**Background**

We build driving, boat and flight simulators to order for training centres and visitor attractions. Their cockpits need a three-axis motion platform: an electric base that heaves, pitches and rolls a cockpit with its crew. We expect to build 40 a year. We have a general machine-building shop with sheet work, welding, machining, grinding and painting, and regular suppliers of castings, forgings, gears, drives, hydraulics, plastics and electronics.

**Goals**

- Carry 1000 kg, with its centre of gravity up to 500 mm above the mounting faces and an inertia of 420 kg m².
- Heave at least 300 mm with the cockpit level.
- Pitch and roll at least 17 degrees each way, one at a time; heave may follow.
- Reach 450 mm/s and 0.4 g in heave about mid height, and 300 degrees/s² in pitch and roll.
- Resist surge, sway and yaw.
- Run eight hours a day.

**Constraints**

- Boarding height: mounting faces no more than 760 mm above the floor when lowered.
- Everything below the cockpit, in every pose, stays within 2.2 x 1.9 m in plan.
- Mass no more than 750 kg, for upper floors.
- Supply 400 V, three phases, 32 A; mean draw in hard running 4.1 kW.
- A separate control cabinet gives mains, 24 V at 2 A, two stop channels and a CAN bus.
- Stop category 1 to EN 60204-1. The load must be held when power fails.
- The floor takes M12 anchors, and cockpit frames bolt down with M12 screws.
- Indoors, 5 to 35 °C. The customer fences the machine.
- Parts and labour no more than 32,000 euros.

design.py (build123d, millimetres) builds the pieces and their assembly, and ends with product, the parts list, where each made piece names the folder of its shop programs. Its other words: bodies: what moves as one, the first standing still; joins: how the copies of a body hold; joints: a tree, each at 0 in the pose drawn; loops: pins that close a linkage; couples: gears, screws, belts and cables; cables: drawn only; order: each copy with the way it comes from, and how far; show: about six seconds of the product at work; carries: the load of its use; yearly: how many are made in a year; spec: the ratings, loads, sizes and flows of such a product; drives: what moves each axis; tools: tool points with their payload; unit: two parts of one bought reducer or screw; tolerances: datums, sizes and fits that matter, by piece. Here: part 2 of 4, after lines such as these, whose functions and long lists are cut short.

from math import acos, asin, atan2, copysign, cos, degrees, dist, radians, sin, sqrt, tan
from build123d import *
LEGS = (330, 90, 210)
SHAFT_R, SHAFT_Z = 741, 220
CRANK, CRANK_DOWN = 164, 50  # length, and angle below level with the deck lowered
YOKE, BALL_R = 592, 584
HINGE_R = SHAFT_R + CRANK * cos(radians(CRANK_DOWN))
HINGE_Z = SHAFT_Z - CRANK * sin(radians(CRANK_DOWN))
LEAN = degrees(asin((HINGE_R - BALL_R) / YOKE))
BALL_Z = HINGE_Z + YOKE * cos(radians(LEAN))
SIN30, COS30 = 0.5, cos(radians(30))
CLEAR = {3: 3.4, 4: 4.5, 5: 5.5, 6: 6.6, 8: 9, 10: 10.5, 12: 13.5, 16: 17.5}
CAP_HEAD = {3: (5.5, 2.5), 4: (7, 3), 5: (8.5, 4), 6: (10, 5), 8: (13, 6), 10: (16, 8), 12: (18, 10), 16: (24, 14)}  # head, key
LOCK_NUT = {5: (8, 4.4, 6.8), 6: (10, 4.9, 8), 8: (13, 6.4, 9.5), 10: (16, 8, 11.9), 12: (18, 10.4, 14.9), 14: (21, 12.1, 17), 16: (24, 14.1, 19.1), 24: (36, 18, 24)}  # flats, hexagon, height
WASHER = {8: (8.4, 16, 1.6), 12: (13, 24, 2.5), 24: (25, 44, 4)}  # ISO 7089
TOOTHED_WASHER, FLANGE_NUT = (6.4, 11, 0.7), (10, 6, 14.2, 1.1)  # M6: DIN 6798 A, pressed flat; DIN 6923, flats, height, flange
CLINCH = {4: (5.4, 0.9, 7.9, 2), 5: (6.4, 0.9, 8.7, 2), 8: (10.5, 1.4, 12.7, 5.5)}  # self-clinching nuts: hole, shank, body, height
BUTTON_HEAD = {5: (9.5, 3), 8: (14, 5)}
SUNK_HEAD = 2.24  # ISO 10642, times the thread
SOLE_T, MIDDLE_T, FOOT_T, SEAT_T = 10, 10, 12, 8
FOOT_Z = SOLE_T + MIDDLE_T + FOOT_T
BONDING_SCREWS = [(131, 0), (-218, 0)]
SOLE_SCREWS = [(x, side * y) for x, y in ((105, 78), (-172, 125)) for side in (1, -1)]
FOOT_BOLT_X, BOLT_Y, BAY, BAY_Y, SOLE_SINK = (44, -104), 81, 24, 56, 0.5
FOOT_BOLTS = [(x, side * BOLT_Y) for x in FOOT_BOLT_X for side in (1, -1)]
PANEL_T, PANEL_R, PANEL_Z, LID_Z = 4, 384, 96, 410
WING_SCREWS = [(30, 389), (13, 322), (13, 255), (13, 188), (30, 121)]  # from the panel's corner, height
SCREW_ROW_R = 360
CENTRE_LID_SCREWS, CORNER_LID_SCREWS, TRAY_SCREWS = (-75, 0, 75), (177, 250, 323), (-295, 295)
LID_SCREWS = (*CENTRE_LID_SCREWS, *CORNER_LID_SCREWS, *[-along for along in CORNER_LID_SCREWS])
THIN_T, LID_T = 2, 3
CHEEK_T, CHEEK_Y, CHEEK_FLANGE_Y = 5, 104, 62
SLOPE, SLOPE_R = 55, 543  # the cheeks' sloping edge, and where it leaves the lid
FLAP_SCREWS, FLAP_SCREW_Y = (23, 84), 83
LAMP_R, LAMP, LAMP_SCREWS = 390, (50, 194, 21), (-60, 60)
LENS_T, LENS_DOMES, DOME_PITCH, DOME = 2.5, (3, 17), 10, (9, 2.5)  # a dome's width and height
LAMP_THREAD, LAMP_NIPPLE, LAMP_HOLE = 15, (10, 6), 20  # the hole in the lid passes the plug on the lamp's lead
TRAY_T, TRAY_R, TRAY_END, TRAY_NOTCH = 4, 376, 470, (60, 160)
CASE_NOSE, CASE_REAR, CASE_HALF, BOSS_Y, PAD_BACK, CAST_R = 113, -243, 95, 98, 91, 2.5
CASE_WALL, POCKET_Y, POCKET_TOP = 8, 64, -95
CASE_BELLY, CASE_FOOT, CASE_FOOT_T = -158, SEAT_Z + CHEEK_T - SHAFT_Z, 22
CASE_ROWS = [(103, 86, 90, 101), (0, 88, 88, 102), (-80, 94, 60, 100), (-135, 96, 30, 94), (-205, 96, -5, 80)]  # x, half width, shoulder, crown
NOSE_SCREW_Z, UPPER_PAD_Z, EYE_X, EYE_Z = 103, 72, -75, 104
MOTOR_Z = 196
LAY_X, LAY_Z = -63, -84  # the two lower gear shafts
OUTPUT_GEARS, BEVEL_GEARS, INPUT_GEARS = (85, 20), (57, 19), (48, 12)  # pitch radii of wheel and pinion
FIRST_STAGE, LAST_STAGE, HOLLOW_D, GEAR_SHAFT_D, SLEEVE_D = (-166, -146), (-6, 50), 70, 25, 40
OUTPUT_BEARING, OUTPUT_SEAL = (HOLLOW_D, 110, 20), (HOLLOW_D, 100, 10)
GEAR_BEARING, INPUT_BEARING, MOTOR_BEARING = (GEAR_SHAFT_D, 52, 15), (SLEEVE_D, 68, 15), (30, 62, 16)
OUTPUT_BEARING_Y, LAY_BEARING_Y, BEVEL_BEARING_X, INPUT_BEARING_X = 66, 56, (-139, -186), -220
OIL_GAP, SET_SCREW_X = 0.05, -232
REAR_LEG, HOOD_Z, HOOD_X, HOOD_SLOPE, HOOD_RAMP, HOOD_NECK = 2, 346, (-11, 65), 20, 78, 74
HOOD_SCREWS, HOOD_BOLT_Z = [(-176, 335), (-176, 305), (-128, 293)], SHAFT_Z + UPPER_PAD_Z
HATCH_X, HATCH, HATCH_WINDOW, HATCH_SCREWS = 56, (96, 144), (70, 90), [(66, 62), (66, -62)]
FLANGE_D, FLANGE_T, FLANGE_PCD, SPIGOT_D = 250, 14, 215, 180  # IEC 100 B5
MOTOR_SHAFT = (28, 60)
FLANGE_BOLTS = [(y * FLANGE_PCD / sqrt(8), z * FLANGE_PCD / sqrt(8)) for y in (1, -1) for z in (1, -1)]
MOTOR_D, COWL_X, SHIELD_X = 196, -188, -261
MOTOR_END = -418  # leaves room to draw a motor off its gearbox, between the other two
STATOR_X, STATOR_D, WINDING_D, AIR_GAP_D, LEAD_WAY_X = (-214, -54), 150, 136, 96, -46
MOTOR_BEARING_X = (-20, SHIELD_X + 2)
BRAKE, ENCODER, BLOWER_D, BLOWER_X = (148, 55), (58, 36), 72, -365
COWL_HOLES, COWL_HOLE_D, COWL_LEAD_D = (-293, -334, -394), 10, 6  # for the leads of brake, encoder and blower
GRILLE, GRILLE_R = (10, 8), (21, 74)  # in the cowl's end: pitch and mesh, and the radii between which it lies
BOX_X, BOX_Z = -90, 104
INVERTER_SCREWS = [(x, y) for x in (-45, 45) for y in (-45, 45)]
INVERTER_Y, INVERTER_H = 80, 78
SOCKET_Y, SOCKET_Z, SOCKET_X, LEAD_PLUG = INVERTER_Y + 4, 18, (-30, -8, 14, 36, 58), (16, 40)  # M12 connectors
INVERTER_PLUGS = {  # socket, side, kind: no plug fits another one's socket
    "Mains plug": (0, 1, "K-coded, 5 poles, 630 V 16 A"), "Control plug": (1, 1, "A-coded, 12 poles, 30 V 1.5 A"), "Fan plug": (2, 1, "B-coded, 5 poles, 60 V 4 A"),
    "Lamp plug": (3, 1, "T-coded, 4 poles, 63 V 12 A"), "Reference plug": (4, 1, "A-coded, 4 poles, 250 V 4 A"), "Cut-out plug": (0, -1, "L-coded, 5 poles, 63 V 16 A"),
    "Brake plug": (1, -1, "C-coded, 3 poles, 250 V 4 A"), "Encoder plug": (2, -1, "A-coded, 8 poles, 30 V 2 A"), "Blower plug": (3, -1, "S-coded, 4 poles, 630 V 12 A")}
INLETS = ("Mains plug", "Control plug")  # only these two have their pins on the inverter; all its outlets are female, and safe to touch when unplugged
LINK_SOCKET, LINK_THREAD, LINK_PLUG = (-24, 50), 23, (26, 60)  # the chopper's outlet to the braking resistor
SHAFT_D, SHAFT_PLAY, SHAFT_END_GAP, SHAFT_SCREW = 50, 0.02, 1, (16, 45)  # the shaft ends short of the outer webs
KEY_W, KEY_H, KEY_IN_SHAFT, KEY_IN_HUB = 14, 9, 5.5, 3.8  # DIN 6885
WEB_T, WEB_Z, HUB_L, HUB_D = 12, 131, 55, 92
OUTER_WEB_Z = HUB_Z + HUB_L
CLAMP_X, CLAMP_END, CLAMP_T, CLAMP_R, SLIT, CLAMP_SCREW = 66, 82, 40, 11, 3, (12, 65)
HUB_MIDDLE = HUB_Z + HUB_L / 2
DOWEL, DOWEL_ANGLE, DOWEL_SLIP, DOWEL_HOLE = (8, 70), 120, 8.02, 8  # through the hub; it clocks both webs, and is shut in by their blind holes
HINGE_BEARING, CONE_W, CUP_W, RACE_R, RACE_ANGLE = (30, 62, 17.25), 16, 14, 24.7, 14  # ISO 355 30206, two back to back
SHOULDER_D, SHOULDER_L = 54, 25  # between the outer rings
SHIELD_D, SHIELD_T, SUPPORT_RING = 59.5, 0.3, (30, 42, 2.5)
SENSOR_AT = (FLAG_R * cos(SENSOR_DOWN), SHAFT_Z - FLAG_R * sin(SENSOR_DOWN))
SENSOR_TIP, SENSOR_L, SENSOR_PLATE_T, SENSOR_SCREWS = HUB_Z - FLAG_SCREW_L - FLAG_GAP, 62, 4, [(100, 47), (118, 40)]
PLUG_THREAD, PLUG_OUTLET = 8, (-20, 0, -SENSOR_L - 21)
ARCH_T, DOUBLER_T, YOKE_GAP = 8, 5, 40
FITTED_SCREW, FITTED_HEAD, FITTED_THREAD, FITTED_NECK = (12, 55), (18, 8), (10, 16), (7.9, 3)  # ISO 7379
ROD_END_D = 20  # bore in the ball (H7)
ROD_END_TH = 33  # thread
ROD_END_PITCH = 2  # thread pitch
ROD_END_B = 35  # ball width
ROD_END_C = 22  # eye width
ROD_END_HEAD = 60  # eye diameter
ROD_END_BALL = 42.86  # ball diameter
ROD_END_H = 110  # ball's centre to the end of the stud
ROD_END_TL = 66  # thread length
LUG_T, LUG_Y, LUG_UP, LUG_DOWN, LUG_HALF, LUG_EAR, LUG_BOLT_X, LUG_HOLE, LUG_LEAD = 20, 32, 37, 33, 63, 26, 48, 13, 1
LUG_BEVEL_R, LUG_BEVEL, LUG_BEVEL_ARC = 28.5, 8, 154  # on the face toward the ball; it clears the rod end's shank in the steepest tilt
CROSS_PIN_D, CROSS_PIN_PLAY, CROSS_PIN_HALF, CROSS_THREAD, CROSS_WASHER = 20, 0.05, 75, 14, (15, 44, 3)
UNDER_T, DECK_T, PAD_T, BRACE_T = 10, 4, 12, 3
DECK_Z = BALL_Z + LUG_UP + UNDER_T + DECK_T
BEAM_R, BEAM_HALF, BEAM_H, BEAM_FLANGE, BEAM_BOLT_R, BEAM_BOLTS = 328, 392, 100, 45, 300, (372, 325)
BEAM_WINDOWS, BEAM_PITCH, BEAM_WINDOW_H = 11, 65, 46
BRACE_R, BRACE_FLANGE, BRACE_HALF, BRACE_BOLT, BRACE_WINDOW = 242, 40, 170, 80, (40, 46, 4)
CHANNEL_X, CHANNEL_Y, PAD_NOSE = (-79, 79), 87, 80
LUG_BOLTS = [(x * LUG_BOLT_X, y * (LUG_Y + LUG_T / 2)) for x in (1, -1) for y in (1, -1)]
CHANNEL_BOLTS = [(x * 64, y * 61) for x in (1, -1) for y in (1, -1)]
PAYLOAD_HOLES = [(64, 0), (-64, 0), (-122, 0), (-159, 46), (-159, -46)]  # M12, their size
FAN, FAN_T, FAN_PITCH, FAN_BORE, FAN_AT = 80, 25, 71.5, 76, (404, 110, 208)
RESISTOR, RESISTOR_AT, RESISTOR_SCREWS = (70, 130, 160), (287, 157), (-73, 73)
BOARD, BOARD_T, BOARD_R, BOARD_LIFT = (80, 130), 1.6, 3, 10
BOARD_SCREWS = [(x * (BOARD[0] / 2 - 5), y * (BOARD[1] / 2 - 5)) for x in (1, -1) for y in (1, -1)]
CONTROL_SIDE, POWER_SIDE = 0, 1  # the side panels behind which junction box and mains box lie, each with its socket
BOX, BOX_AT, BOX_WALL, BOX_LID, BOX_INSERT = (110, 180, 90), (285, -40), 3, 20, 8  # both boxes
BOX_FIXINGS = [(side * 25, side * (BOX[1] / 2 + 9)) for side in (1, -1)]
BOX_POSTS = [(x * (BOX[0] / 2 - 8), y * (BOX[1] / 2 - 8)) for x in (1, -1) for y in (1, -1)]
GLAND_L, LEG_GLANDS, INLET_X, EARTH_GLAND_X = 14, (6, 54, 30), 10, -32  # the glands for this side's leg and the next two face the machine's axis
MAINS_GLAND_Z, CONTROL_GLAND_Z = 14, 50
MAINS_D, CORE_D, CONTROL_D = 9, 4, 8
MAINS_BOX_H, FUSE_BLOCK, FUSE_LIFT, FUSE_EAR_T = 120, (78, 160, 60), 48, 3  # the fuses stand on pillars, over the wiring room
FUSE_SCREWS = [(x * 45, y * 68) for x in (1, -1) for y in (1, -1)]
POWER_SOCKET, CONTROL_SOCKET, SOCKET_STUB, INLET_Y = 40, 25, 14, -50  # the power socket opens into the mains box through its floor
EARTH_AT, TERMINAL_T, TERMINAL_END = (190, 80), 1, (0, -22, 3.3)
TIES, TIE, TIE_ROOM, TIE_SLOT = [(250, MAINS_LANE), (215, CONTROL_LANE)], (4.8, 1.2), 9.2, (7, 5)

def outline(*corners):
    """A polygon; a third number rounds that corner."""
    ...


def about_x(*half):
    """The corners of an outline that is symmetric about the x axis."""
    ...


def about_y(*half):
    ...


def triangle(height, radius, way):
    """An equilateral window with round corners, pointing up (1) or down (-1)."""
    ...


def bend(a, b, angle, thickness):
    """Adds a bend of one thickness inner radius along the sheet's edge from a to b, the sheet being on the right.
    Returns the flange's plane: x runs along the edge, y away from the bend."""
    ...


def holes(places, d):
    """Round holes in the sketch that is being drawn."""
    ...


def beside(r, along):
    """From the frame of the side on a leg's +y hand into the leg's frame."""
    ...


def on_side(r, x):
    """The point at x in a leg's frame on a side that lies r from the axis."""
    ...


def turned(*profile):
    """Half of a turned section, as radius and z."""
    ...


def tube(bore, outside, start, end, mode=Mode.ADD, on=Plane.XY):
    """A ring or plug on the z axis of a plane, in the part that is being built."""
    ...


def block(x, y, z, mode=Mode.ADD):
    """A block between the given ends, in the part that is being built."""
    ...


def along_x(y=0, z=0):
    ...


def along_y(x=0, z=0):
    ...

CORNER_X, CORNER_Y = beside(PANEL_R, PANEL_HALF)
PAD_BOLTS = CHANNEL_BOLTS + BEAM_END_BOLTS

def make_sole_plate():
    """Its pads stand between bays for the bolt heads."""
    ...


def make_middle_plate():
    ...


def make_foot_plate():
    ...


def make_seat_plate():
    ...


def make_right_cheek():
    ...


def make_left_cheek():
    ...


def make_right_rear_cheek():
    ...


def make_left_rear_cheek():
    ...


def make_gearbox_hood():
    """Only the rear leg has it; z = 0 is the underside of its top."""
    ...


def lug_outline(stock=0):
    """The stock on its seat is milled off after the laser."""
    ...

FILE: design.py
def make_joint_lug():
    with BuildPart() as lug:
        extrude(lug_outline(), LUG_T, dir=(0, 0, 1))
        with Locations((0, 0, LUG_T)):
            CounterSinkHole(CROSS_PIN_D / 2, CROSS_PIN_D / 2 + LUG_LEAD, counter_sink_angle=90)
        for x in (LUG_BOLT_X, -LUG_BOLT_X):
            tube(0, LUG_HOLE, LUG_UP - LUG_EAR, LUG_UP, Mode.SUBTRACT, along_y(x, LUG_T / 2))
        bevel = turned((LUG_BEVEL_R, LUG_T), (LUG_BEVEL_R + LUG_BEVEL, LUG_T - LUG_BEVEL), (LUG_BEVEL_R + LUG_BEVEL, LUG_T))
        revolve(bevel.rotate(Axis.Z, 270 - LUG_BEVEL_ARC / 2), Axis.Z, LUG_BEVEL_ARC, mode=Mode.SUBTRACT)
    return lug.part


def corner_outline(half_width, side_r):
    """Pad or under plate: straight over the channel, then spreading along the two beams."""
    knee, back = (side_r - half_width * COS30) / SIN30, on_side(side_r, 432)
    return outline(*about_x((PAD_NOSE, half_width - 12, 4), (PAD_NOSE - 12, half_width, 4), (knee - BALL_R, half_width, 10), (back[0] - BALL_R, back[1], 12), (-181, 104, 12)))


def make_under_plate():
    with BuildPart() as plate:
        with BuildSketch():
            add(corner_outline(CHANNEL_Y - 2 * DECK_T - 3, BEAM_R - 2 * DECK_T - 1))
            holes(LUG_BOLTS, CLEAR[12])
            holes(PAD_BOLTS, CLEAR[8])
            holes(PAYLOAD_HOLES, CLEAR[12])
        extrude(amount=UNDER_T)
    return plate.part


def make_payload_pad():
    with BuildPart() as pad:
        with BuildSketch():
            add(corner_outline(CHANNEL_Y - 2 * DECK_T, BEAM_R - 6))
            holes(PAYLOAD_HOLES, 12)
        extrude(amount=PAD_T)
        for d, places in ((12, LUG_BOLTS), (8, PAD_BOLTS)):
            with Locations(*[(x, y, PAD_T) for x, y in places]):
                CounterSinkHole(CLEAR[d] / 2, SUNK_HEAD * d / 2, counter_sink_angle=90)
    return pad.part


def make_corner_channel():
    t, (rear, front), flat = DECK_T, CHANNEL_X, CHANNEL_Y - 2 * DECK_T
    with BuildPart() as channel:
        with BuildSketch():
            add(outline(*about_x((front - 5, 5), (front, 5), (front, flat), (rear, flat))))
            holes(LUG_BOLTS, CLEAR[12])
            holes(CHANNEL_BOLTS, CLEAR[8])
            holes([place for place in PAYLOAD_HOLES if place[0] > rear], CLEAR[12])
        extrude(amount=t)
        for side in (1, -1):
            a, b = [(rear, side * flat), (front, side * flat)][::side]
            with BuildSketch(bend(a, b, -90, t)):
                skirt = [(rear, 0), (front, 0), (front, 19, 2), (front - 9, 28, 2), (-7, 28, 5), (rear, BEAM_H - 2 * t, 1)]
                add(outline(*[(side * x, *rest) for x, *rest in skirt]))
            extrude(amount=t)
    return channel.part


def make_deck_beam():
    t, flat = DECK_T, BEAM_H / 2 - 2 * DECK_T
    with BuildPart() as beam:
        with BuildSketch():
            Rectangle(2 * BEAM_HALF, 2 * flat)
            for k in range(BEAM_WINDOWS):
                with Locations(((k - BEAM_WINDOWS // 2) * BEAM_PITCH, 0)):
                    add(triangle(BEAM_WINDOW_H, 3, -1 if k % 2 else 1), mode=Mode.SUBTRACT)
        extrude(amount=t)
        for way, bolts in ((1, (BRACE_BOLT, *BEAM_BOLTS)), (-1, (BRACE_BOLT,))):
            with BuildSketch(bend((-way * BEAM_HALF, way * flat), (way * BEAM_HALF, way * flat), 90, t)):
                add(outline(*about_y((BEAM_HALF, 0), (BEAM_HALF, BEAM_FLANGE - 2 * t, 3))))
                holes([(side * x, BEAM_R - 2 * t - BEAM_BOLT_R) for x in bolts for side in (1, -1)], CLEAR[8])
            extrude(amount=t)
    return beam.part


def make_deck_brace():
    t, flat, root = BRACE_T, BEAM_H / 2 - BRACE_T, BRACE_R - 2 * BRACE_T
    bolt = beside(BEAM_BOLT_R, BRACE_BOLT)
    with BuildPart() as brace:
        with BuildSketch():
            Rectangle(2 * BRACE_HALF, 2 * flat)
            RectangleRounded(*BRACE_WINDOW, mode=Mode.SUBTRACT)
        extrude(amount=t)
        for way in (1, -1):
            with BuildSketch(bend((-way * BRACE_HALF, way * flat), (way * BRACE_HALF, way * flat), 90, t)):  # its ends lap over and under the beams
                ends = [(on_side(BEAM_R - 5, x)[1], root - x, 2) for x in (root, BRACE_R - BRACE_FLANGE)]
                add(outline(*about_y(*ends)))
                holes([(side * bolt[1], root - bolt[0]) for side in (1, -1)], CLEAR[8])
            extrude(amount=t)
    return brace.part


def make_junction_board():
    with BuildPart() as board:
        with BuildSketch():
            RectangleRounded(*BOARD, BOARD_R)
            holes(BOARD_SCREWS, 3.2)
        extrude(amount=BOARD_T)
    return board.part


# ================================================================ bought: gearbox
INPUT_AXIS, BEVEL_AXIS, LAY_AXIS = along_x(0, MOTOR_Z - SHAFT_Z), along_x(0, LAY_Z), along_y(LAY_X, LAY_Z)


def cast_rib(section, length, direction):
    """A pad or rib with a casting's round edges, in the part that is being built."""
    rib = extrude(section, length, dir=direction, mode=Mode.PRIVATE)
    add(rib.fillet(CAST_R, rib.edges()))


def oil_room():
    """The hollow of the case, less its bosses and the wall that carries the bevel shaft."""
    wall, (front, *_), (back, *_) = CASE_WALL, CASE_ROWS[0], CASE_ROWS[-1]
    with BuildPart(mode=Mode.PRIVATE) as room:
        for x, half, shoulder, crown in CASE_ROWS:
            with BuildSketch(Plane.YZ.offset(min(max(x, back + wall), front - wall))):
                add(outline(*about_y((half - wall - 1, CASE_BELLY + wall), (half - wall - 1, shoulder - wall), (half * 0.55, 0.65 * crown + 0.35 * shoulder - wall))))
        loft(ruled=True)
        tube(INPUT_BEARING[1] + 2 * wall, 170, CASE_REAR + 20, back + 2 * wall, on=INPUT_AXIS)
        for side in (1, -1):
            beyond = (side * (POCKET_Y - wall), side * BOSS_Y)
            for x, z in (((-140, front), (CASE_BELLY, POCKET_TOP + wall)), ((38, front), (44, 110))):
                block(x, beyond, z, Mode.SUBTRACT)
            tube(0, OUTPUT_BEARING[1] + 2 * wall, side * (OUTPUT_BEARING_Y - 4), side * BOSS_Y, Mode.SUBTRACT, along_y())
            tube(0, GEAR_BEARING[1] + 2 * wall, side * (LAY_BEARING_Y - 4), side * BOSS_Y, Mode.SUBTRACT, LAY_AXIS)
        block((BEVEL_BEARING_X[0] - 3, BEVEL_BEARING_X[0] + GEAR_BEARING[2] + 2), (-34, 34), (CASE_BELLY, LAY_Z + 34), Mode.SUBTRACT)
        tube(0, GEAR_BEARING[1] + 2 * wall, CASE_REAR, BEVEL_BEARING_X[1] + GEAR_BEARING[2] + 1, Mode.SUBTRACT, BEVEL_AXIS)
        tube(0, 26, EYE_Z - 26, EYE_Z, Mode.SUBTRACT, Plane((EYE_X, 0, 0)))
    return room.part


def make_gearbox_case():
    face, rib, drop = CASE_ROWS[0][0], CASE_NOSE - 4, MOTOR_Z - SHAFT_Z
    with BuildPart() as case:
        for x, half, shoulder, crown in CASE_ROWS:
            with BuildSketch(Plane.YZ.offset(x)):
                with BuildLine():
                    Polyline((-half, shoulder), (-half, CASE_BELLY), (half, CASE_BELLY), (half, shoulder))
                    ThreePointArc((half, shoulder), (0, crown), (-half, shoulder))
                make_face()
                fillet(vertices(), 10)
        loft()
        fillet(case.faces().sort_by(Axis.X)[-1].edges(), CAST_R)

        for side in (1, -1):
            across = (0, side, 0)
            cast_rib(Plane.XZ.offset(-side * 60) * outline((-42, 60), (46, 60), (46, 92), (-12, 92)), 31, across)  # shoulder over the output boss
            block((46, PAD_BACK), (side * POCKET_Y, side * BOSS_Y), (52, 110), Mode.SUBTRACT)  # room for a nut behind the upper pad
            pads = ([(PAD_BACK, 24), (rib - 3, 24), (CASE_NOSE, 33), (CASE_NOSE, 91), (face, 102), (PAD_BACK, 102)],
                    [(PAD_BACK, -152), (CASE_NOSE, -152), (CASE_NOSE, -86), (rib - 3, -76), (PAD_BACK, -76)])
            for pad in pads:
                cast_rib(Plane.XZ.offset(-side * 50) * outline(*pad), CASE_HALF - 50, across)
            rim = [(51, 40), (51, 24), (66, 10), (66, -66), (51, -80), (51, -96), (CASE_HALF - 1, -96), (CASE_HALF - 1, 40)]
            cast_rib(Plane.YZ.offset(PAD_BACK + 1) * outline(*[(side * y, z) for y, z in rim]), rib - PAD_BACK - 1, (1, 0, 0))
            for z in ((72, 94), (-152, -130)):
                block((face - 6, face + 2), (side * 23, side * 54), z)
            block((-140, 76), (side * CHEEK_FLANGE_Y, side * (CASE_HALF - 1)), (CASE_FOOT, CASE_FOOT + CASE_FOOT_T))
        boss = Plane.XZ.offset(BOSS_Y) * outline(*[(79 * cos(radians(22.5 + 45 * k)), 79 * sin(radians(22.5 + 45 * k)), 35) for k in range(8)])
        cast_rib(boss, 2 * BOSS_Y, (0, 1, 0))

        with BuildSketch(Plane.XY.offset(70)):  # seat of the eye bolt
            with Locations((EYE_X, 0)):
                SlotOverall(62, 40)
        extrude(amount=EYE_Z - 70)
        tube(0, 18, 90, 103, on=Plane((72, 15, 0)))  # breather plug
        tube(0, 7, 99, 103, Mode.SUBTRACT, Plane((72, 15, 0)))
        tube(0, 20, face - 1, face + 1.5, on=along_x(-15, -107))  # oil level plug
        tube(0, 7, face - 3, face + 2, Mode.SUBTRACT, along_x(-15, -107))
        for x, z in ((-13, 74), (-165, 72), (-165, 116)):  # drain plugs
            plug = along_y(x, z - SHAFT_Z + 0.5)
            tube(0, 16, -BOSS_Y + 1, BOSS_Y - 1, on=plug)
            for side in (1, -1):
                tube(0, 7, side * (BOSS_Y - 5), side * BOSS_Y, Mode.SUBTRACT, plug)
        revolve(INPUT_AXIS * turned((0, -200), (93, -200), (93, -222), (100, CASE_REAR + 16), (FLANGE_D / 2 - 9, CASE_REAR + 16), (FLANGE_D / 2, CASE_REAR + 6),
                                    (FLANGE_D / 2, CASE_REAR), (0, CASE_REAR)), Axis(INPUT_AXIS.origin, (1, 0, 0)))

        for x, y in FOOT_BOLTS:
            out = y / BOLT_Y
            block((x - 22, x + 24), (out * POCKET_Y, out * BOSS_Y), (CASE_FOOT + CASE_FOOT_T, POCKET_TOP), Mode.SUBTRACT)
            tube(0, CLEAR[12], CASE_FOOT, -120, Mode.SUBTRACT, Plane((x, y, 0)))
        tube(0, GEAR_BEARING[1] + 10, -LAY_BEARING_Y - 20, LAY_BEARING_Y + 20, on=LAY_AXIS)
        for y in (BOLT_Y, -BOLT_Y):
            tube(0, 16, CASE_NOSE - 26, CASE_NOSE, Mode.SUBTRACT, along_x(y, NOSE_SCREW_Z - SHAFT_Z))
            tube(0, CLEAR[16], 85, CASE_NOSE, Mode.SUBTRACT, along_x(y, UPPER_PAD_Z))
        tube(0, 10, EYE_Z - 20, EYE_Z, Mode.SUBTRACT, Plane((EYE_X, 0, 0)))
        for y, z in FLANGE_BOLTS:
            tube(0, 12, CASE_REAR, CASE_REAR + 19, Mode.SUBTRACT, along_x(y, z + drop))

        add(oil_room(), mode=Mode.SUBTRACT)
        for way in (1, -1):
            seat = OUTPUT_BEARING_Y + OUTPUT_BEARING[2]
            tube(0, OUTPUT_SEAL[1], 0, way * BOSS_Y, Mode.SUBTRACT, along_y())
            tube(0, OUTPUT_BEARING[1], way * OUTPUT_BEARING_Y, way * seat, Mode.SUBTRACT, along_y())
            tube(0, GEAR_BEARING[1], 0, way * (LAY_BEARING_Y + GEAR_BEARING[2]), Mode.SUBTRACT, LAY_AXIS)
        tube(0, GEAR_BEARING[1], BEVEL_BEARING_X[1], -120, Mode.SUBTRACT, BEVEL_AXIS)
        tube(0, SLEEVE_D + 6, CASE_REAR, -160, Mode.SUBTRACT, INPUT_AXIS)
        tube(0, INPUT_BEARING[1], INPUT_BEARING_X, INPUT_BEARING_X + INPUT_BEARING[2], Mode.SUBTRACT, INPUT_AXIS)
        tube(0, SPIGOT_D, CASE_REAR, CASE_REAR + 5, Mode.SUBTRACT, INPUT_AXIS)
        tube(0, 8, drop, FLANGE_D / 2, Mode.SUBTRACT, Plane((SET_SCREW_X, 0, 0)))  # way for the key of the set screw
    return case.part


def make_ring(bore, outside, width):
    """A bearing inside a bought unit."""
    with BuildPart() as ring:
        tube(bore + OIL_GAP, outside, 0, width)
        for z in (0, width - 0.6):
            tube(0.7 * bore + 0.3 * outside, 0.25 * bore + 0.75 * outside, z, z + 0.6, Mode.SUBTRACT)
    return ring.part


def make_output_seal():
    """A rotary lip seal; its oil side is at z = 0, and the lip is drawn into the shaft by its preload."""
    (bore, outside, width), preload = OUTPUT_SEAL, 0.3
    r = bore / 2
    with BuildPart() as seal:
        revolve(turned((outside / 2, 0), (outside / 2, width), (r + 1.5, width), (r + 1.5, 5.5), (r - preload, 2.2), (r + 1.5, 0.4), (r + 2.6, 0.4), (r + 2.6, 5.8),
                       (outside / 2 - 3, 5.8), (outside / 2 - 3, 0)), Axis.Z)
    return seal.part


def make_output_wheel():
    with BuildPart() as wheel:  # on the crank's frame, with its hollow shaft
        tube(SHAFT_D, HOLLOW_D, -BOSS_Y, BOSS_Y)
        tube(HOLLOW_D, 80, 0.1 - OUTPUT_BEARING_Y, OUTPUT_BEARING_Y - 0.1)
        tube(80, 140, LAST_STAGE[0] + 18, LAST_STAGE[1] - 18)
        tube(140, 2 * OUTPUT_GEARS[0] - 0.4, *LAST_STAGE)
        block((0, -SHAFT_D / 2 - KEY_IN_HUB), (-KEY_W / 2, KEY_W / 2), (-BOSS_Y, BOSS_Y), Mode.SUBTRACT)
    return wheel.part


def make_pinion_shaft():
    (wheel, pinion), r, end = BEVEL_GEARS, GEAR_SHAFT_D / 2, LAY_BEARING_Y + GEAR_BEARING[2] - 0.5
    shoulder, teeth, near, far = LAY_BEARING_Y - 0.1, OUTPUT_GEARS[1] - 0.2, 1 - LAST_STAGE[0], -1 - LAST_STAGE[1]
    with BuildPart() as shaft:  # the last pinion and the bevel wheel
        revolve(turned((0, -end), (r, -end), (r, -shoulder), (16, -shoulder), (16, far), (teeth, far), (teeth, near), (16, near), (16, 18), (wheel * 2 / 3 - 2, 18),
                       (wheel * 2 / 3, pinion * 2 / 3 + 0.4), (wheel, pinion + 0.4), (wheel - 3, 32), (16, 36), (16, shoulder), (r, shoulder), (r, end), (0, end)), Axis.Z)
    return shaft.part


def make_bevel_shaft():
    (wheel, pinion), r, teeth = BEVEL_GEARS, GEAR_SHAFT_D / 2, INPUT_GEARS[0] - 0.2
    front, back = BEVEL_BEARING_X[0] - 0.1, BEVEL_BEARING_X[1] + GEAR_BEARING[2] + 0.1
    with BuildPart() as shaft:  # the bevel pinion and the first wheel
        revolve(turned((0, LAY_X - wheel * 2 / 3), (pinion * 2 / 3, LAY_X - wheel * 2 / 3), (pinion, LAY_X - wheel), (16, LAY_X - wheel - 3), (r, LAY_X - wheel - 3), (r, front), (16, front),
                       (16, FIRST_STAGE[1]), (teeth, FIRST_STAGE[1]), (teeth, FIRST_STAGE[0]), (16, FIRST_STAGE[0]), (16, back), (r, back), (r, BEVEL_BEARING_X[1] + 0.5), (0, BEVEL_BEARING_X[1] + 0.5)), Axis.Z)
    return shaft.part

def make_input_pinion():
    d, length = MOTOR_SHAFT
    with BuildPart() as pinion:  # keyed on the motor's shaft
        tube(0, 2 * INPUT_GEARS[1] - 0.4, FIRST_STAGE[0] - 8, FIRST_STAGE[1])
        tube(0, SLEEVE_D, CASE_REAR + 6, FIRST_STAGE[0] - 8)
        tube(0, d, CASE_REAR, CASE_REAR + length + 2, Mode.SUBTRACT)
        block((-4, 4), (0, -d / 2 - 3.3), (CASE_REAR, CASE_REAR + length + 2), Mode.SUBTRACT)
        tube(0, 6, 0, SLEEVE_D, Mode.SUBTRACT, along_y(0, SET_SCREW_X))
    return pinion.part


def make_eye_bolt():
    with BuildPart() as bolt:  # DIN 580 M10
        revolve(turned((0, -17), (4.1, -17), (5, -16.1), (5, 0), (12.5, 0), (12.5, 3.6), (2.8, 8), (0, 8)), Axis.Z)
        with Locations(Location((0, 0, 22.6), (90, 0, 0))):
            Torus(17.5, 4.9)
    return bolt.part


# ================================================================ bought: motor and inverter
MOTOR_AXIS = along_x()


def make_motor_housing():
    r = MOTOR_D / 2
    with BuildPart() as housing:
        revolve(MOTOR_AXIS * turned((0, 4), (SPIGOT_D / 2, 4), (SPIGOT_D / 2, 0), (FLANGE_D / 2, 0), (FLANGE_D / 2, -FLANGE_T), (r - 14, -FLANGE_T), (r - 14, SHIELD_X), (0, SHIELD_X)), Axis.X)
        with BuildSketch(Plane.YZ.offset(-36)):
            with PolarLocations(r - 9, 24, 7.5):
                Rectangle(12, 4)
        extrude(amount=COWL_X + 36 - 30)
        with BuildSketch(Plane.YZ.offset(COWL_X + 20)):  # four bosses carry the cowl; the blower's air leaves between them, along the fins
            with PolarLocations(r - 8, 4):
                Rectangle(16, 12)
            Circle(r - 2, mode=Mode.INTERSECT)
        extrude(amount=-50)
        block((BOX_X - 56, BOX_X + 56), (-56, 56), (55, BOX_Z))
        tube(0, STATOR_D, SHIELD_X + 20, -26, Mode.SUBTRACT, MOTOR_AXIS)
        tube(0, 38, SHIELD_X, 4, Mode.SUBTRACT, MOTOR_AXIS)
        for x in MOTOR_BEARING_X:
            tube(0, MOTOR_BEARING[1], x, x + MOTOR_BEARING[2], Mode.SUBTRACT, MOTOR_AXIS)
        tube(0, 20, 0, BOX_Z, Mode.SUBTRACT, Plane((LEAD_WAY_X, 0, 0)))  # way for the winding's leads
        for y, z in FLANGE_BOLTS:
            tube(0, CLEAR[12], -FLANGE_T, 0, Mode.SUBTRACT, along_x(y, z))
        for x, y in INVERTER_SCREWS:
            tube(0, 6, BOX_Z - 18, BOX_Z, Mode.SUBTRACT, Plane((BOX_X + x, y, 0)))
    return housing.part


def make_motor_stator():
    with BuildPart() as stator:
        tube(AIR_GAP_D + 0.4, STATOR_D, *STATOR_X, on=MOTOR_AXIS)
        tube(AIR_GAP_D + 6, WINDING_D, STATOR_X[0] - 24, STATOR_X[1] + 24, on=MOTOR_AXIS)  # winding heads
    return stator.part


ENCODER_X = SHIELD_X - BRAKE[1]


def make_motor_rotor():
    d, length = MOTOR_SHAFT
    with BuildPart() as rotor:
        tube(0, d, 0, length, on=MOTOR_AXIS)
        block((8, length - 4), (-4, 4), (0, -d / 2 - 3))
        tube(0, MOTOR_BEARING[0], SHIELD_X, 0, on=MOTOR_AXIS)
        tube(0, 36, MOTOR_BEARING_X[1] + MOTOR_BEARING[2] + 0.1, MOTOR_BEARING_X[0] - 0.1, on=MOTOR_AXIS)
        tube(0, AIR_GAP_D - 0.4, *STATOR_X, on=MOTOR_AXIS)
        tube(0, 25, ENCODER_X + 5, SHIELD_X, on=MOTOR_AXIS)
        tube(0, 12, ENCODER_X - 25, ENCODER_X + 5, on=MOTOR_AXIS)
    return rotor.part


def make_motor_brake():
    with BuildPart() as brake:  # coil body and armature, on three sleeves
        tube(46, BRAKE[0], ENCODER_X, SHIELD_X - 10.4, on=MOTOR_AXIS)
        with BuildSketch(Plane.YZ.offset(SHIELD_X)):
            with PolarLocations(66, 3, 90):
                Circle(5.5)
        extrude(amount=-11)
    return brake.part


def make_brake_disc():
    with BuildPart() as disc:
        tube(25, 115, SHIELD_X - 10.2, SHIELD_X - 0.2, on=MOTOR_AXIS)
        tube(25, 42, SHIELD_X - 25, SHIELD_X - 1, on=MOTOR_AXIS)
    return disc.part


def make_motor_encoder():
    with BuildPart() as encoder:
        tube(0, ENCODER[0], ENCODER_X - ENCODER[1], ENCODER_X, on=MOTOR_AXIS)
        tube(0, 12 + OIL_GAP, ENCODER_X - 27, ENCODER_X, Mode.SUBTRACT, MOTOR_AXIS)
    return encoder.part


def make_motor_blower():
    with BuildPart() as blower:
        tube(0, BLOWER_D, MOTOR_END + 2, BLOWER_X, on=MOTOR_AXIS)
        with Locations(MOTOR_AXIS.offset(BLOWER_X - 10)):
            with PolarLocations(58, 7):
                Box(50, 22, 2, rotation=(35, 0, 0))
    return blower.part


def make_motor_cowl():
    r = MOTOR_D / 2
    with BuildPart() as cowl:
        revolve(MOTOR_AXIS * turned((0, MOTOR_END), (r, MOTOR_END, 16), (r, COWL_X), (r - 2, COWL_X), (r - 2, MOTOR_END + 2, 14), (0, MOTOR_END + 2)), Axis.X)
        with BuildSketch(Plane.YZ.offset(MOTOR_END)):
            (pitch, mesh), (hub, rim) = GRILLE, GRILLE_R
            grid = [place for place in GridLocations(pitch, pitch, 15, 15).local_locations if hub < place.position.length < rim]
            with Locations(*grid):
                Rectangle(mesh, mesh)
        extrude(amount=2, mode=Mode.SUBTRACT)
        for x in COWL_HOLES:
            tube(0, COWL_HOLE_D, -r, -r + 10, Mode.SUBTRACT, along_y(x, 0))
    return cowl.part


def make_cowl_grommet():
    with BuildPart() as grommet:  # z = 0 lies on the cowl
        tube(COWL_LEAD_D, COWL_HOLE_D + 4, -4.3, 2)
        tube(COWL_HOLE_D, COWL_HOLE_D + 6, -2.3, 0, Mode.SUBTRACT)
    return grommet.part


def socket_end(name):
    """An inlet's thread stands out of the inverter, and an outlet's goes into it."""
    return SOCKET_Y + (PLUG_THREAD if name in INLETS else -PLUG_THREAD)


def make_inverter():
    """Sits on the motor's terminal box; its heat sink hangs down on both sides of the cowl."""
    with BuildPart() as inverter:
        with BuildSketch():
            with Locations((13, 0)):
                RectangleRounded(126, 2 * INVERTER_Y, 12)
        extrude(amount=INVERTER_H)
        fillet(inverter.edges().group_by(Axis.Z)[-1], 8)
        block((-181, -50), (-60, 60), (4, 64))
        fin = outline(*about_y((50, 6), (70, -28), (INVERTER_Y + 2, -28, 3), (INVERTER_Y + 2, 84, 14)))
        for k in range(11):
            extrude(Plane.YZ.offset(-61 - 12 * k) * fin, 4, dir=(1, 0, 0))
        for name, (n, side, _) in INVERTER_PLUGS.items():
            socket = along_y(SOCKET_X[n], SOCKET_Z)
            tube(0, LEAD_PLUG[0], side * (INVERTER_Y - 4), side * SOCKET_Y, on=socket)
            tube(0, 12, side * SOCKET_Y, side * socket_end(name), Mode.ADD if name in INLETS else Mode.SUBTRACT, socket)
        tube(0, LINK_PLUG[0] + 2, 4 - INVERTER_Y, -SOCKET_Y, on=along_y(*LINK_SOCKET))
        tube(0, LINK_THREAD, PLUG_THREAD - SOCKET_Y, -SOCKET_Y, Mode.SUBTRACT, along_y(*LINK_SOCKET))
        for x, y in INVERTER_SCREWS:
            tube(0, CLEAR[6], 0, INVERTER_H, Mode.SUBTRACT, Plane((x, y, 0)))
    return inverter.part


def make_lead_plug(male=True, thread=12, size=LEAD_PLUG):
    (d, length), end = size, -PLUG_THREAD if male else PLUG_THREAD
    with BuildPart() as plug:  # straight, moulded on its lead
        revolve(turned((thread / 2, 0), (d / 2, 0), (d / 2, length - 12), (d / 2 - 2.5, length), (0, length), (0, end), (thread / 2, end)), Axis.Z)
    return plug.part


# ================================================================ bought: small electrics
def make_reference_sensor():
    with BuildPart() as sensor:  # M12 x 1; its face is at z = 0
        tube(0, 12, -SENSOR_L - PLUG_THREAD, 0)
    return sensor.part


def make_sensor_plug():
    with BuildPart() as plug:  # M12, angled
        tube(0, 15, -SENSOR_L - 28, -SENSOR_L)
        tube(0, 12, -SENSOR_L - PLUG_THREAD, -SENSOR_L, Mode.SUBTRACT)
        tube(11, 16, -SENSOR_L - 13, -SENSOR_L - 10, Mode.SUBTRACT)  # waist behind the coupling nut
        tube(0, 11, PLUG_OUTLET[0], 0, on=along_x(0, PLUG_OUTLET[2]))
    return plug.part


def make_lamp_base():
    with BuildPart() as base:
        with BuildSketch():
            RectangleRounded(*LAMP[:2], 16)
        extrude(amount=LAMP[2], taper=6)
        fillet(base.edges().group_by(Axis.Z)[-1], 8)
        for y in LAMP_SCREWS:
            tube(0, 5, 0, LAMP_THREAD, Mode.SUBTRACT, Plane((0, y, 0)))
        tube(0, LAMP_NIPPLE[0], -LAMP_NIPPLE[1], 0)  # grips the lead and guards it from the lid's edge
    return base.part


def make_lamp_lens():
    with BuildPart() as lens:
        with BuildSketch(Plane.XY.offset(LAMP[2])):
            RectangleRounded(LAMP[0] - 18, LAMP[1] - 18, 7)
        extrude(amount=LENS_T)
        with BuildPart(mode=Mode.PRIVATE) as dome:
            with BuildSketch(Plane.XZ):
                with BuildLine():
                    Polyline((DOME[0] / 2, 0), (0, 0), (0, DOME[1]))
                    TangentArc((0, DOME[1]), (DOME[0] / 2, 0), tangent=(1, 0))
                make_face()
            revolve(axis=Axis.Z)
        with Locations((0, 0, LAMP[2] + LENS_T)):
            with GridLocations(DOME_PITCH, DOME_PITCH, *LENS_DOMES):
                add(dome.part)
    return lens.part


def guard_rings(plane, size):
    """A wire finger guard on the face of a fan, in the part that is being built."""
    with BuildSketch(plane, mode=Mode.PRIVATE) as guard:
        for d in range(size - 4, 20, -12):
            Circle(d / 2)
            Circle(d / 2 - 1.5, mode=Mode.SUBTRACT)
        with PolarLocations(0, 2, 45, 180):
            Rectangle(size + 8, 2)
    extrude(guard.sketch, 1.5, dir=plane.z_dir)


def make_fan():
    with BuildPart() as fan:
        with BuildSketch():
            RectangleRounded(FAN, FAN, 4)
            holes([(0, 0)], FAN_BORE)
            with GridLocations(FAN_PITCH, FAN_PITCH, 2, 2):
                Circle(CLEAR[4] / 2, mode=Mode.SUBTRACT)
        extrude(amount=FAN_T)
        tube(0, 35, 0, FAN_T - 3)
        block((-FAN / 2, FAN / 2), (-2, 2), (0, 3))
        with Locations((0, 0, FAN_T / 2)):
            with PolarLocations(26, 7):
                Box(20, 16, 1.2, rotation=(40, 0, 0))
        guard_rings(Plane.XY.offset(FAN_T), FAN)
    return fan.part


def make_braking_resistor():
    depth, width, height = RESISTOR
    face = Plane((depth / 2, 0, height - 60), (0, 1, 0), (1, 0, 0))
    with BuildPart() as resistor:
        block((-depth / 2, depth / 2), (-width / 2, width / 2), (0, height))
        fillet(resistor.edges().filter_by(Axis.X).group_by(Axis.Z)[-1], 8)
        block((-15, 15), (-width / 2 - 16, width / 2 + 16), (0, 3))
        for y in RESISTOR_SCREWS:
            tube(0, CLEAR[4], 0, 3, Mode.SUBTRACT, Plane((0, y, 0)))
        tube(40, 108, -22, 0, Mode.SUBTRACT, face)  # its own fan
        guard_rings(face, 112)
    return resistor.part


def leg_gland(n, z):
    """On the box's wall, with z pointing out."""
    return Plane((-BOX[0] / 2, LEG_GLANDS[n], z), (0, 0, 1), (-1, 0, 0))


def end_gland(x, side, z):
    return Plane((x, side * BOX[1] / 2, z), (0, 0, 1), (0, side, 0))


MAINS_GLANDS = [*[(leg_gland(n, MAINS_GLAND_Z), 19, MAINS_D) for n in range(3)], (end_gland(EARTH_GLAND_X, 1, MAINS_GLAND_Z), 12, CORE_D)]  # wall, outside, bore
CONTROL_GLANDS = [*[(leg_gland(n, CONTROL_GLAND_Z), 19, CONTROL_D) for n in range(3)], (end_gland(INLET_X, -1, CONTROL_GLAND_Z), 19, CONTROL_D)]


def box_room():
    """The plan of a box's inside, between its corner posts."""
    x, y, post = BOX[0] / 2 - BOX_WALL, BOX[1] / 2 - BOX_WALL, 11
    return outline(*about_x((x, y - post), (x - post, y - post, 5), (x - post, y), (post - x, y), (post - x, y - post, 5), (-x, y - post)))


def wall_box(rim, glands):
    """An open box with its fixing lugs, glands and the inserts for its lid, in the part that is being built."""
    with BuildSketch(mode=Mode.PRIVATE) as plan:
        RectangleRounded(*BOX[:2], 6)
    extrude(plan.sketch, rim)
    extrude(Plane.XY.offset(BOX_WALL) * box_room(), rim, dir=(0, 0, 1), mode=Mode.SUBTRACT)
    for x, y in BOX_FIXINGS:
        block((x - 10, x + 10), (y - 10, y + 10), (0, BOX_WALL))
        tube(0, CLEAR[4], 0, BOX_WALL, Mode.SUBTRACT, Plane((x, y, 0)))
    for x, y in BOX_POSTS:
        tube(0, 4, rim - BOX_INSERT, rim, Mode.SUBTRACT, Plane((x, y, 0)))
    for wall, d, bore in glands:
        tube(0, d, -2, GLAND_L, on=wall)
        tube(0, bore, -BOX_WALL, GLAND_L, Mode.SUBTRACT, wall)


def make_mains_box():
    with BuildPart() as box:
        wall_box(MAINS_BOX_H - BOX_LID, MAINS_GLANDS)
        tube(0, POWER_SOCKET + 0.5, 0, BOX_WALL, Mode.SUBTRACT, Plane((0, INLET_Y, 0)))  # its seal lies in the floor
        for x, y in FUSE_SCREWS:
            tube(0, 9, BOX_WALL, FUSE_LIFT, on=Plane((x, y, 0)))
            tube(0, 4, FUSE_LIFT - BOX_INSERT, FUSE_LIFT, Mode.SUBTRACT, Plane((x, y, 0)))
    return box.part


def make_fuse_block():
    """Nine holders in a row, whose carriers tip up."""
    (width, length, height), ears = FUSE_BLOCK, FUSE_SCREWS[0][0] + 5
    with BuildPart() as fuses:
        block((-width / 2, width / 2), (-length / 2, length / 2), (0, height - 16))
        block((-22, 22), (-length / 2, length / 2), (0, height))
        for x, y in FUSE_SCREWS:
            block((0, copysign(ears, x)), (y - 6, y + 6), (0, FUSE_EAR_T))
            tube(0, CLEAR[4], 0, FUSE_EAR_T, Mode.SUBTRACT, Plane((x, y, 0)))
    return fuses.part


def make_junction_box():
    with BuildPart() as box:
        wall_box(BOX[2] - BOX_LID, CONTROL_GLANDS)
        for x, y in BOARD_SCREWS:
            tube(3, 7, BOX_WALL, BOARD_LIFT, on=Plane((x, y, 0)))
    return box.part


def make_box_lid():
    with BuildPart() as lid:  # its seal lies in its rim
        with BuildSketch():
            RectangleRounded(*BOX[:2], 6)
            holes(BOX_POSTS, CLEAR[4])
        extrude(amount=BOX_LID)
        fillet(lid.faces().sort_by(Axis.Z)[-1].outer_wire().edges(), 3)
        extrude(box_room(), BOX_LID - BOX_WALL, dir=(0, 0, 1), mode=Mode.SUBTRACT)
    return lid.part


def make_cable_tie():
    """As drawn tight round a cable and a web of the tray; z = 0 is the tray's top."""
    (width, thickness), r = TIE, TIE_ROOM / 2
    with BuildPart() as tie:
        with BuildSketch(Plane.YZ):
            add(outline(*about_y((r + thickness, -TRAY_T - thickness, 1), (r + thickness, TIE_ROOM + thickness, r + thickness - 0.1))))
            add(outline(*about_y((r, -TRAY_T), (r, TIE_ROOM, r - 0.1))), mode=Mode.SUBTRACT)
        extrude(amount=width / 2, both=True)
        block((-4, 4), (-3, 3), (TIE_ROOM + 0.2, TIE_ROOM + 5))
    return tie.part


def make_ring_terminal():
    with BuildPart() as terminal:
        tube(6.4, 12, 0, TERMINAL_T)
        block((-2.5, 2.5), (-10, -4), (0, TERMINAL_T))
        tube(0, 6.2, TERMINAL_END[1], -9, on=along_y(0, TERMINAL_END[2]))
    return terminal.part


def make_socket(d):
    """An angled panel socket under the tray; z = 0 bears on the tray, its mouth points to +x."""
    with BuildPart() as socket:
        tube(0, d, 0, SOCKET_STUB)
        tube(0, d + 8, -4, 0)
        tube(0, d, -d - 12, -4)
        tube(0, d - 2, 0, d + 10, on=along_x(0, -d / 2 - 9))
        tube(0, d - 8, d - 5, d + 10, Mode.SUBTRACT, along_x(0, -d / 2 - 9))
    return socket.part


# ================================================================ bought: bearings and fasteners
def race(z, less=0):
    """A point of a hinge bearing's outer raceway; z = 0 is the outer ring's back."""
    return RACE_R + z * tan(radians(RACE_ANGLE)) - less, z


def make_bearing_inner_ring():
    bore, _, width = HINGE_BEARING
    with BuildPart() as ring:  # with its rollers and cage
        revolve(turned((bore / 2, width - CONE_W), (19.5, width - CONE_W), (19.5, 2), race(2, OIL_GAP), race(CUP_W - 1, OIL_GAP), (22.5, CUP_W + 0.5), (22.5, width), (bore / 2, width, 1)), Axis.Z)
    return ring.part


def make_bearing_outer_ring():
    with BuildPart() as ring:
        revolve(turned(race(0), (HINGE_BEARING[1] / 2, 0, 1), (HINGE_BEARING[1] / 2, CUP_W), race(CUP_W)), Axis.Z)
    return ring.part


def make_bearing_shield():
    """Clamped on the inner ring's back; its rim runs on the outer ring's face and keeps the grease in."""
    bore, _, width = HINGE_BEARING
    with BuildPart() as shield:
        tube(bore, SHIELD_D, width, width + SHIELD_T)
        tube(SHIELD_D - 2 * SHIELD_T, SHIELD_D, CUP_W, width)
    return shield.part


def make_rod_end_body():
    with BuildPart() as body:
        with Locations(Location((0, 0, 0), (90, 0, 0))):
            Cylinder(ROD_END_HEAD / 2, ROD_END_C)
        fillet(body.edges().filter_by(GeomType.CIRCLE), ROD_END_C * 0.15)
        with BuildSketch(Plane.XZ):  # half of the neck and stud, turned about z
            with BuildLine():
                Polyline((0, -ROD_END_BALL / 4 - ROD_END_HEAD / 4), (ROD_END_C / 2 + 2, -ROD_END_BALL / 4 - ROD_END_HEAD / 4), (ROD_END_TH / 2, ROD_END_TL - ROD_END_H),
                         (ROD_END_TH / 2, ROD_END_PITCH - ROD_END_H), (ROD_END_TH / 2 - ROD_END_PITCH * 0.7, -ROD_END_H), (0, -ROD_END_H), close=True)
            make_face()
        revolve(axis=Axis.Z)
        with Locations(Location((0, ROD_END_C / 2, 0), (90, 0, 0)), Location((0, -ROD_END_C / 2, 0), (90, 0, 0))):
            Cylinder(ROD_END_BALL * 0.35 + ROD_END_HEAD * 0.15, ROD_END_C * 0.1, mode=Mode.SUBTRACT)  # the race lies a little below the eye's faces
        Sphere(ROD_END_BALL / 2 + 0.03, mode=Mode.SUBTRACT)
    return body.part


def make_rod_end_ball():
    with BuildPart() as ball:
        Sphere(ROD_END_BALL / 2)
        Box(ROD_END_BALL, ROD_END_B, ROD_END_BALL, mode=Mode.INTERSECT)
        with Locations(Location((0, 0, 0), (90, 0, 0))):
            Cylinder(ROD_END_D / 2, ROD_END_B, mode=Mode.SUBTRACT)
    return ball.part


def make_key(length):
    with BuildPart() as key:
        with BuildSketch():
            SlotOverall(length, KEY_W)
        extrude(amount=KEY_H)
        chamfer(key.edges().group_by(Axis.Z)[0] + key.edges().group_by(Axis.Z)[-1], 0.5)
    return key.part


def hexagon(flats, start, end, mode=Mode.ADD):
    corners = [(flats / 2 / COS30 * cos(radians(60 * k)), flats / 2 / COS30 * sin(radians(60 * k))) for k in range(6)]
    extrude(Plane.XY.offset(start) * outline(*corners), end - start, dir=(0, 0, 1), mode=mode)


def make_cap_screw(d, length):
    head, key = CAP_HEAD[d]
    with BuildPart() as screw:
        revolve(turned((0, -length), (d / 2 - 0.4, -length), (d / 2, 0.4 - length), (d / 2, 0), (head / 2, 0), (head / 2, 0.9 * d), (head / 2 - 0.1 * d, d), (0, d)), Axis.Z)
        hexagon(key, 0.45 * d, d, Mode.SUBTRACT)
    return screw.part


def make_fitted_screw():
    (d, length), (head, height), (thread, end), (neck, neck_l) = FITTED_SCREW, FITTED_HEAD, FITTED_THREAD, FITTED_NECK
    with BuildPart() as screw:
        revolve(turned((0, -length - end), (thread / 2 - 0.9, -length - end), (thread / 2, 0.9 - length - end), (thread / 2, -length - neck_l), (neck / 2, -length - neck_l), (neck / 2, -length),
                       (d / 2 - 0.4, -length), (d / 2, 0.4 - length), (d / 2, 0), (head / 2, 0), (head / 2, height - 0.7), (head / 2 - 0.7, height), (0, height)), Axis.Z)
        hexagon(6, height - 4.9, height, Mode.SUBTRACT)
    return screw.part


def make_dowel():
    d, length = DOWEL
    with BuildPart() as dowel:
        revolve(turned((0, 0), (d / 2 - 0.4, 0), (d / 2, 1.6), (d / 2, length - 1), (d / 2 - 0.4, length), (0, length)), Axis.Z)
    return dowel.part


def make_button_screw(d, length):
    (head, key), height = BUTTON_HEAD[d], 0.55 * d
    with BuildPart() as screw:
        revolve(turned((0, -length), (d / 2, -length), (d / 2, 0), (head / 2, 0), (head / 2, 0.16 * height), (0.4 * head, 0.82 * height, 0.75 * d),
                       (0.58 * key, height), (0, height)), Axis.Z)
        hexagon(key, 0.4 * height, height, Mode.SUBTRACT)
    return screw.part


def make_sunk_screw(d, length):
    head = SUNK_HEAD * d / 2
    with BuildPart() as screw:
        revolve(turned((0, -length), (d / 2, -length), (d / 2, d / 2 - head), (head, 0), (0, 0)), Axis.Z)
        hexagon(round(0.65 * d), -0.44 * d, 0, Mode.SUBTRACT)
    return screw.part


def make_hexagon_bolt(d, length, flats, head):
    with BuildPart() as bolt:
        tube(0, d, -length, 0)
        hexagon(flats, 0, head)
    return bolt.part


def make_set_screw():
    with BuildPart() as screw:  # M6 x 6
        revolve(turned((0, -6), (2, -6), (3, -5), (3, 0), (0, 0)), Axis.Z)
        hexagon(3, -2.4, 0, Mode.SUBTRACT)
    return screw.part


def make_nut(d, flats, height):
    with BuildPart() as nut:
        hexagon(flats, 0, height)
        cone = flats / 2 * (1 / COS30 - 0.98)
        revolve(turned((d / 2, 0), (flats * 0.49, 0), (flats * 0.49 + 2 * cone, 1.2 * cone), (flats * 0.49 + 2 * cone, height - 1.2 * cone), (flats * 0.49, height), (d / 2, height)), Axis.Z, mode=Mode.INTERSECT)
    return nut.part


def make_lock_nut(d):
    flats, high, height = LOCK_NUT[d]
    with BuildPart() as nut:
        hexagon(flats, 0, high)
        revolve(turned((0, high), (0.47 * flats, high), (0.4 * flats, height), (0, height)), Axis.Z)
        Hole(d / 2)
    return nut.part


def make_flange_nut():
    flats, height, flange, edge = FLANGE_NUT
    with BuildPart() as nut:  # the teeth under its flange are left off
        hexagon(flats, 0, height)
        revolve(turned((0, 0), (flange / 2, 0), (flange / 2, edge), (flats / 2, 2 * edge), (0, 2 * edge)), Axis.Z)
        Hole(3)
    return nut.part


def make_clinch_nut(d):
    """Its body stands on z = 0, on the far face of the sheet."""
    hole, shank, body, height = CLINCH[d]
    with BuildPart() as nut:
        tube(d, body, 0, height)
        tube(d, hole, -shank, 0)
    return nut.part


def make_washer(bore, outside, thickness):
    with BuildPart() as washer:
        tube(bore, outside, 0, thickness)
    return washer.part


def make_blind_rivet(d, grip):
    with BuildPart() as rivet:  # as set
        revolve(turned((0, 0.4 * d), (0.6 * d, 0.4 * d, d), (d, 0.14 * d), (d, 0), (d / 2, 0), (d / 2, -grip), (0.72 * d, -grip), (0.72 * d, -grip - 0.4 * d), (0.5 * d, -grip - d), (0, -grip - d)), Axis.Z)
    return rivet.part


# ================================================================ frames within a leg
FLIP = Rot(180, 0, 0)
AT_FOOT = Pos(SHAFT_R, 0, 0)
AT_GEARBOX = Pos(SHAFT_R, 0, SHAFT_Z)
AT_MOTOR = Pos(SHAFT_R + CASE_REAR, 0, MOTOR_Z)
AT_INVERTER = AT_MOTOR * Pos(BOX_X, 0, BOX_Z)
AT_SOCKETS = {name: AT_INVERTER * Pos(SOCKET_X[n], side * SOCKET_Y, SOCKET_Z) * Rot(-side * 90, 0, 0) for name, (n, side, _) in INVERTER_PLUGS.items()}
AT_SOCKETS["Resistor plug"] = AT_INVERTER * Pos(LINK_SOCKET[0], -SOCKET_Y, LINK_SOCKET[1]) * Rot(90, 0, 0)
AT_SIDE = Rot(0, 0, 60)
AT_PANEL = AT_SIDE * Location(Plane((PANEL_R, 0, 0), (0, -1, 0), (-1, 0, 0)))
AT_WINGS = [Location(Plane((CORNER_X, side * CORNER_Y, 0), (SIN30, -side * COS30, 0), (COS30, side * SIN30, 0))) for side in (1, -1)]
AT_FLAP = Pos(SLOPE_R, 0, LID_Z) * Rot(0, SLOPE, 0)
AT_CHEEK = AT_FOOT * Rot(90, 0, 0)  # z runs along -y
AT_SENSOR = AT_CHEEK * Pos(*SENSOR_AT, 0) * FLIP
AT_PLUG = AT_SENSOR * Pos(0, 0, SENSOR_TIP) * Rot(0, 0, -30)
AT_FAN = Pos(*FAN_AT) * Rot(90, 0, 0)
AT_RESISTOR = AT_SIDE * Pos(*RESISTOR_AT, PANEL_Z)
AT_SHAFT = AT_GEARBOX * Rot(0, CRANK_DOWN, 0) * Rot(90, 0, 0)  # x along the cranks, z along -y
AT_CRANKS = [AT_SHAFT * FLIP, AT_SHAFT]  # right, left; z points outward
AT_CLAMPS = [[AT_SHAFT * Pos(CLAMP_X, end * CLAMP_T / 2, -side * HUB_MIDDLE) * Rot(-end * 90, 0, 0) for end in (-1, 1)] for side in (1, -1)]  # seats of head and nut
AT_TIPS = [crank * Pos(CRANK, 0, 0) for crank in AT_CRANKS]
AT_BEARINGS = [tip * Pos(0, 0, HUB_MIDDLE) * turn * Pos(0, 0, SHOULDER_L / 2) for tip in AT_TIPS for turn in (FLIP, Location())]  # of each pair the inner one first
AT_HINGE = Pos(HINGE_R, 0, HINGE_Z) * Rot(0, -LEAN, 0)  # z up the yoke
AT_YOKE = AT_HINGE * Location(Plane.YZ)  # x across, y up the yoke, z outward
AT_PINS = [AT_HINGE * Rot(-side * 90, 0, 0) * Rot(0, 0, 90) for side in (1, -1)]
AT_BALL = Pos(BALL_R, 0, BALL_Z)
AT_CROSS_PIN = [AT_BALL * Rot(-side * 90, 0, 0) for side in (1, -1)]
AT_PAD = Pos(BALL_R, 0, DECK_Z)
AT_BEAM = AT_SIDE * Location(Plane((BEAM_R, 0, DECK_Z - BEAM_H / 2), (0, -1, 0), (-1, 0, 0)))
AT_BRACE = Location(Plane((BRACE_R, 0, DECK_Z - BEAM_H / 2), (0, -1, 0), (-1, 0, 0)))
AT_CONTROL, AT_POWER = (Rot(0, 0, LEGS[side]) * AT_SIDE * Pos(0, 0, PANEL_Z) for side in (CONTROL_SIDE, POWER_SIDE))  # these and the next five in the machine's frame
AT_JUNCTION, AT_MAINS = AT_CONTROL * Pos(*BOX_AT), AT_POWER * Pos(*BOX_AT)
AT_BOARD = AT_JUNCTION * Pos(0, 0, BOARD_LIFT) * Rot(0, 0, 180)
AT_TERMINAL = AT_POWER * Pos(*EARTH_AT, TOOTHED_WASHER[2]) * Rot(0, 0, 90)
AT_CENTRE_LID = Rot(0, 0, LEGS[0]) * Pos(0, 0, LID_Z)
AT_TIES = [Rot(0, 0, leg) * Pos(*tie, PANEL_Z) for leg in LEGS for tie in TIES]
ARCH_FACE = YOKE_GAP / 2 + ARCH_T
BRACE_BOLTS = [(x, side * y) for x, y in [beside(BEAM_BOLT_R, BRACE_BOLT)] for side in (1, -1)]
AT_PANEL_SCREWS = [wing * Pos(w, side * z, 0) for wing, side in zip(AT_WINGS, (-1, 1)) for w, z in WING_SCREWS]
WASHERED = [w == WING_SCREWS[0][0] for _ in AT_WINGS for w, _ in WING_SCREWS]  # the top and bottom screw of each wing
FLAP_BOLTS = [(down, side * FLAP_SCREW_Y) for side in (1, -1) for down in FLAP_SCREWS]
LID_BOLTS, TRAY_BOLTS = ([(SCREW_ROW_R, along) for along in row] for row in (LID_SCREWS, TRAY_SCREWS))
FAN_SCREWS = [(x * FAN_PITCH / 2, y * FAN_PITCH / 2) for x in (1, -1) for y in (1, -1)]
WEB_FACE, UNDER_Z, FOOT_NUT_Z = OUTER_WEB_Z + WEB_T, -DECK_T - UNDER_T, SHAFT_Z + CASE_FOOT + CASE_FOOT_T
REAR, FRONT = [LEGS[REAR_LEG - 1]], [leg for leg in LEGS if leg != LEGS[REAR_LEG - 1]]
AT_HOOD = AT_FOOT * Pos(0, 0, HOOD_Z)
AT_HOOD_SCREWS = [AT_CHEEK * Pos(x, z, side * CHEEK_Y) * turn for side, turn in ((-1, FLIP), (1, Location())) for x, z in HOOD_SCREWS]
AT_HOOD_BOLTS = [AT_FOOT * Location(along_x(y, HOOD_BOLT_Z)) for y in (BOLT_Y, -BOLT_Y)]


def in_legs(piece, *places, legs=LEGS):
    """Copies at these places of a leg's frame, leg after leg."""
    return [Rot(0, 0, leg) * place * piece for leg in legs for place in places]


def spread(frames, points=((0, 0),), z=0, turn=Location()):
    """Places at points (x, y) and height z of one frame or of several."""
    return [frame * Pos(x, y, z) * turn for frame in (frames if isinstance(frames, list) else [frames]) for x, y in points]

if __name__ == "__main__":
    assembly = Compound(children=[
        # feet
        *in_legs(make_sole_plate(), AT_FOOT),  # Sole plate
        *in_legs(make_middle_plate(), AT_FOOT * Pos(0, 0, SOLE_T)),  # Middle plate
        *in_legs(make_foot_plate(), AT_FOOT * Pos(0, 0, SOLE_T + MIDDLE_T)),  # Foot plate
        *in_legs(make_seat_plate(), AT_FOOT * Pos(0, 0, FOOT_Z)),  # Seat plate
        *in_legs(make_sunk_screw(6, 16), *spread(AT_FOOT, SOLE_SCREWS, SOLE_SINK, FLIP)),  # Sole screw
        *in_legs(make_washer(*TOOTHED_WASHER), *spread(AT_FOOT, BONDING_SCREWS, SOLE_T + MIDDLE_T)),  # Bonding washer
        *in_legs(make_cap_screw(6, 16), *spread(AT_FOOT, BONDING_SCREWS, SOLE_T + MIDDLE_T + TOOTHED_WASHER[2])),  # Bonding screw
        *in_legs(make_hexagon_bolt(12, 80, 18, 7.5), *spread(AT_FOOT, FOOT_BOLTS, SOLE_T, FLIP)),  # Foot bolt
        *in_legs(make_washer(*WASHER[12]), *spread(AT_FOOT, FOOT_BOLTS, FOOT_NUT_Z)),  # Foot washer
        *in_legs(make_lock_nut(12), *spread(AT_FOOT, FOOT_BOLTS, FOOT_NUT_Z + WASHER[12][2])),  # Foot nut
        # corners
        *in_legs(make_right_cheek(), AT_CHEEK * Pos(0, 0, -CHEEK_Y), legs=FRONT),  # Right cheek
        *in_legs(make_left_cheek(), AT_CHEEK * Pos(0, 0, CHEEK_Y), legs=FRONT),  # Left cheek
        *in_legs(make_right_rear_cheek(), AT_CHEEK * Pos(0, 0, -CHEEK_Y), legs=REAR),  # Right rear cheek
        *in_legs(make_left_rear_cheek(), AT_CHEEK * Pos(0, 0, CHEEK_Y), legs=REAR),  # Left rear cheek
        *in_legs(make_gearbox_hood(), AT_HOOD, legs=REAR),  # Gearbox hood
        *in_legs(make_button_screw(5, 10), *AT_HOOD_SCREWS, legs=REAR),  # Hood screw
        *in_legs(make_clinch_nut(5), *spread(AT_HOOD_SCREWS, z=-CHEEK_T - THIN_T, turn=FLIP), *spread(AT_HOOD, HATCH_SCREWS, 0, FLIP), legs=REAR),  # Hood nut
        *in_legs(make_hexagon_bolt(16, 45, 24, 10), *spread(AT_HOOD_BOLTS, z=CASE_NOSE + THIN_T), legs=REAR),  # Hood bolt
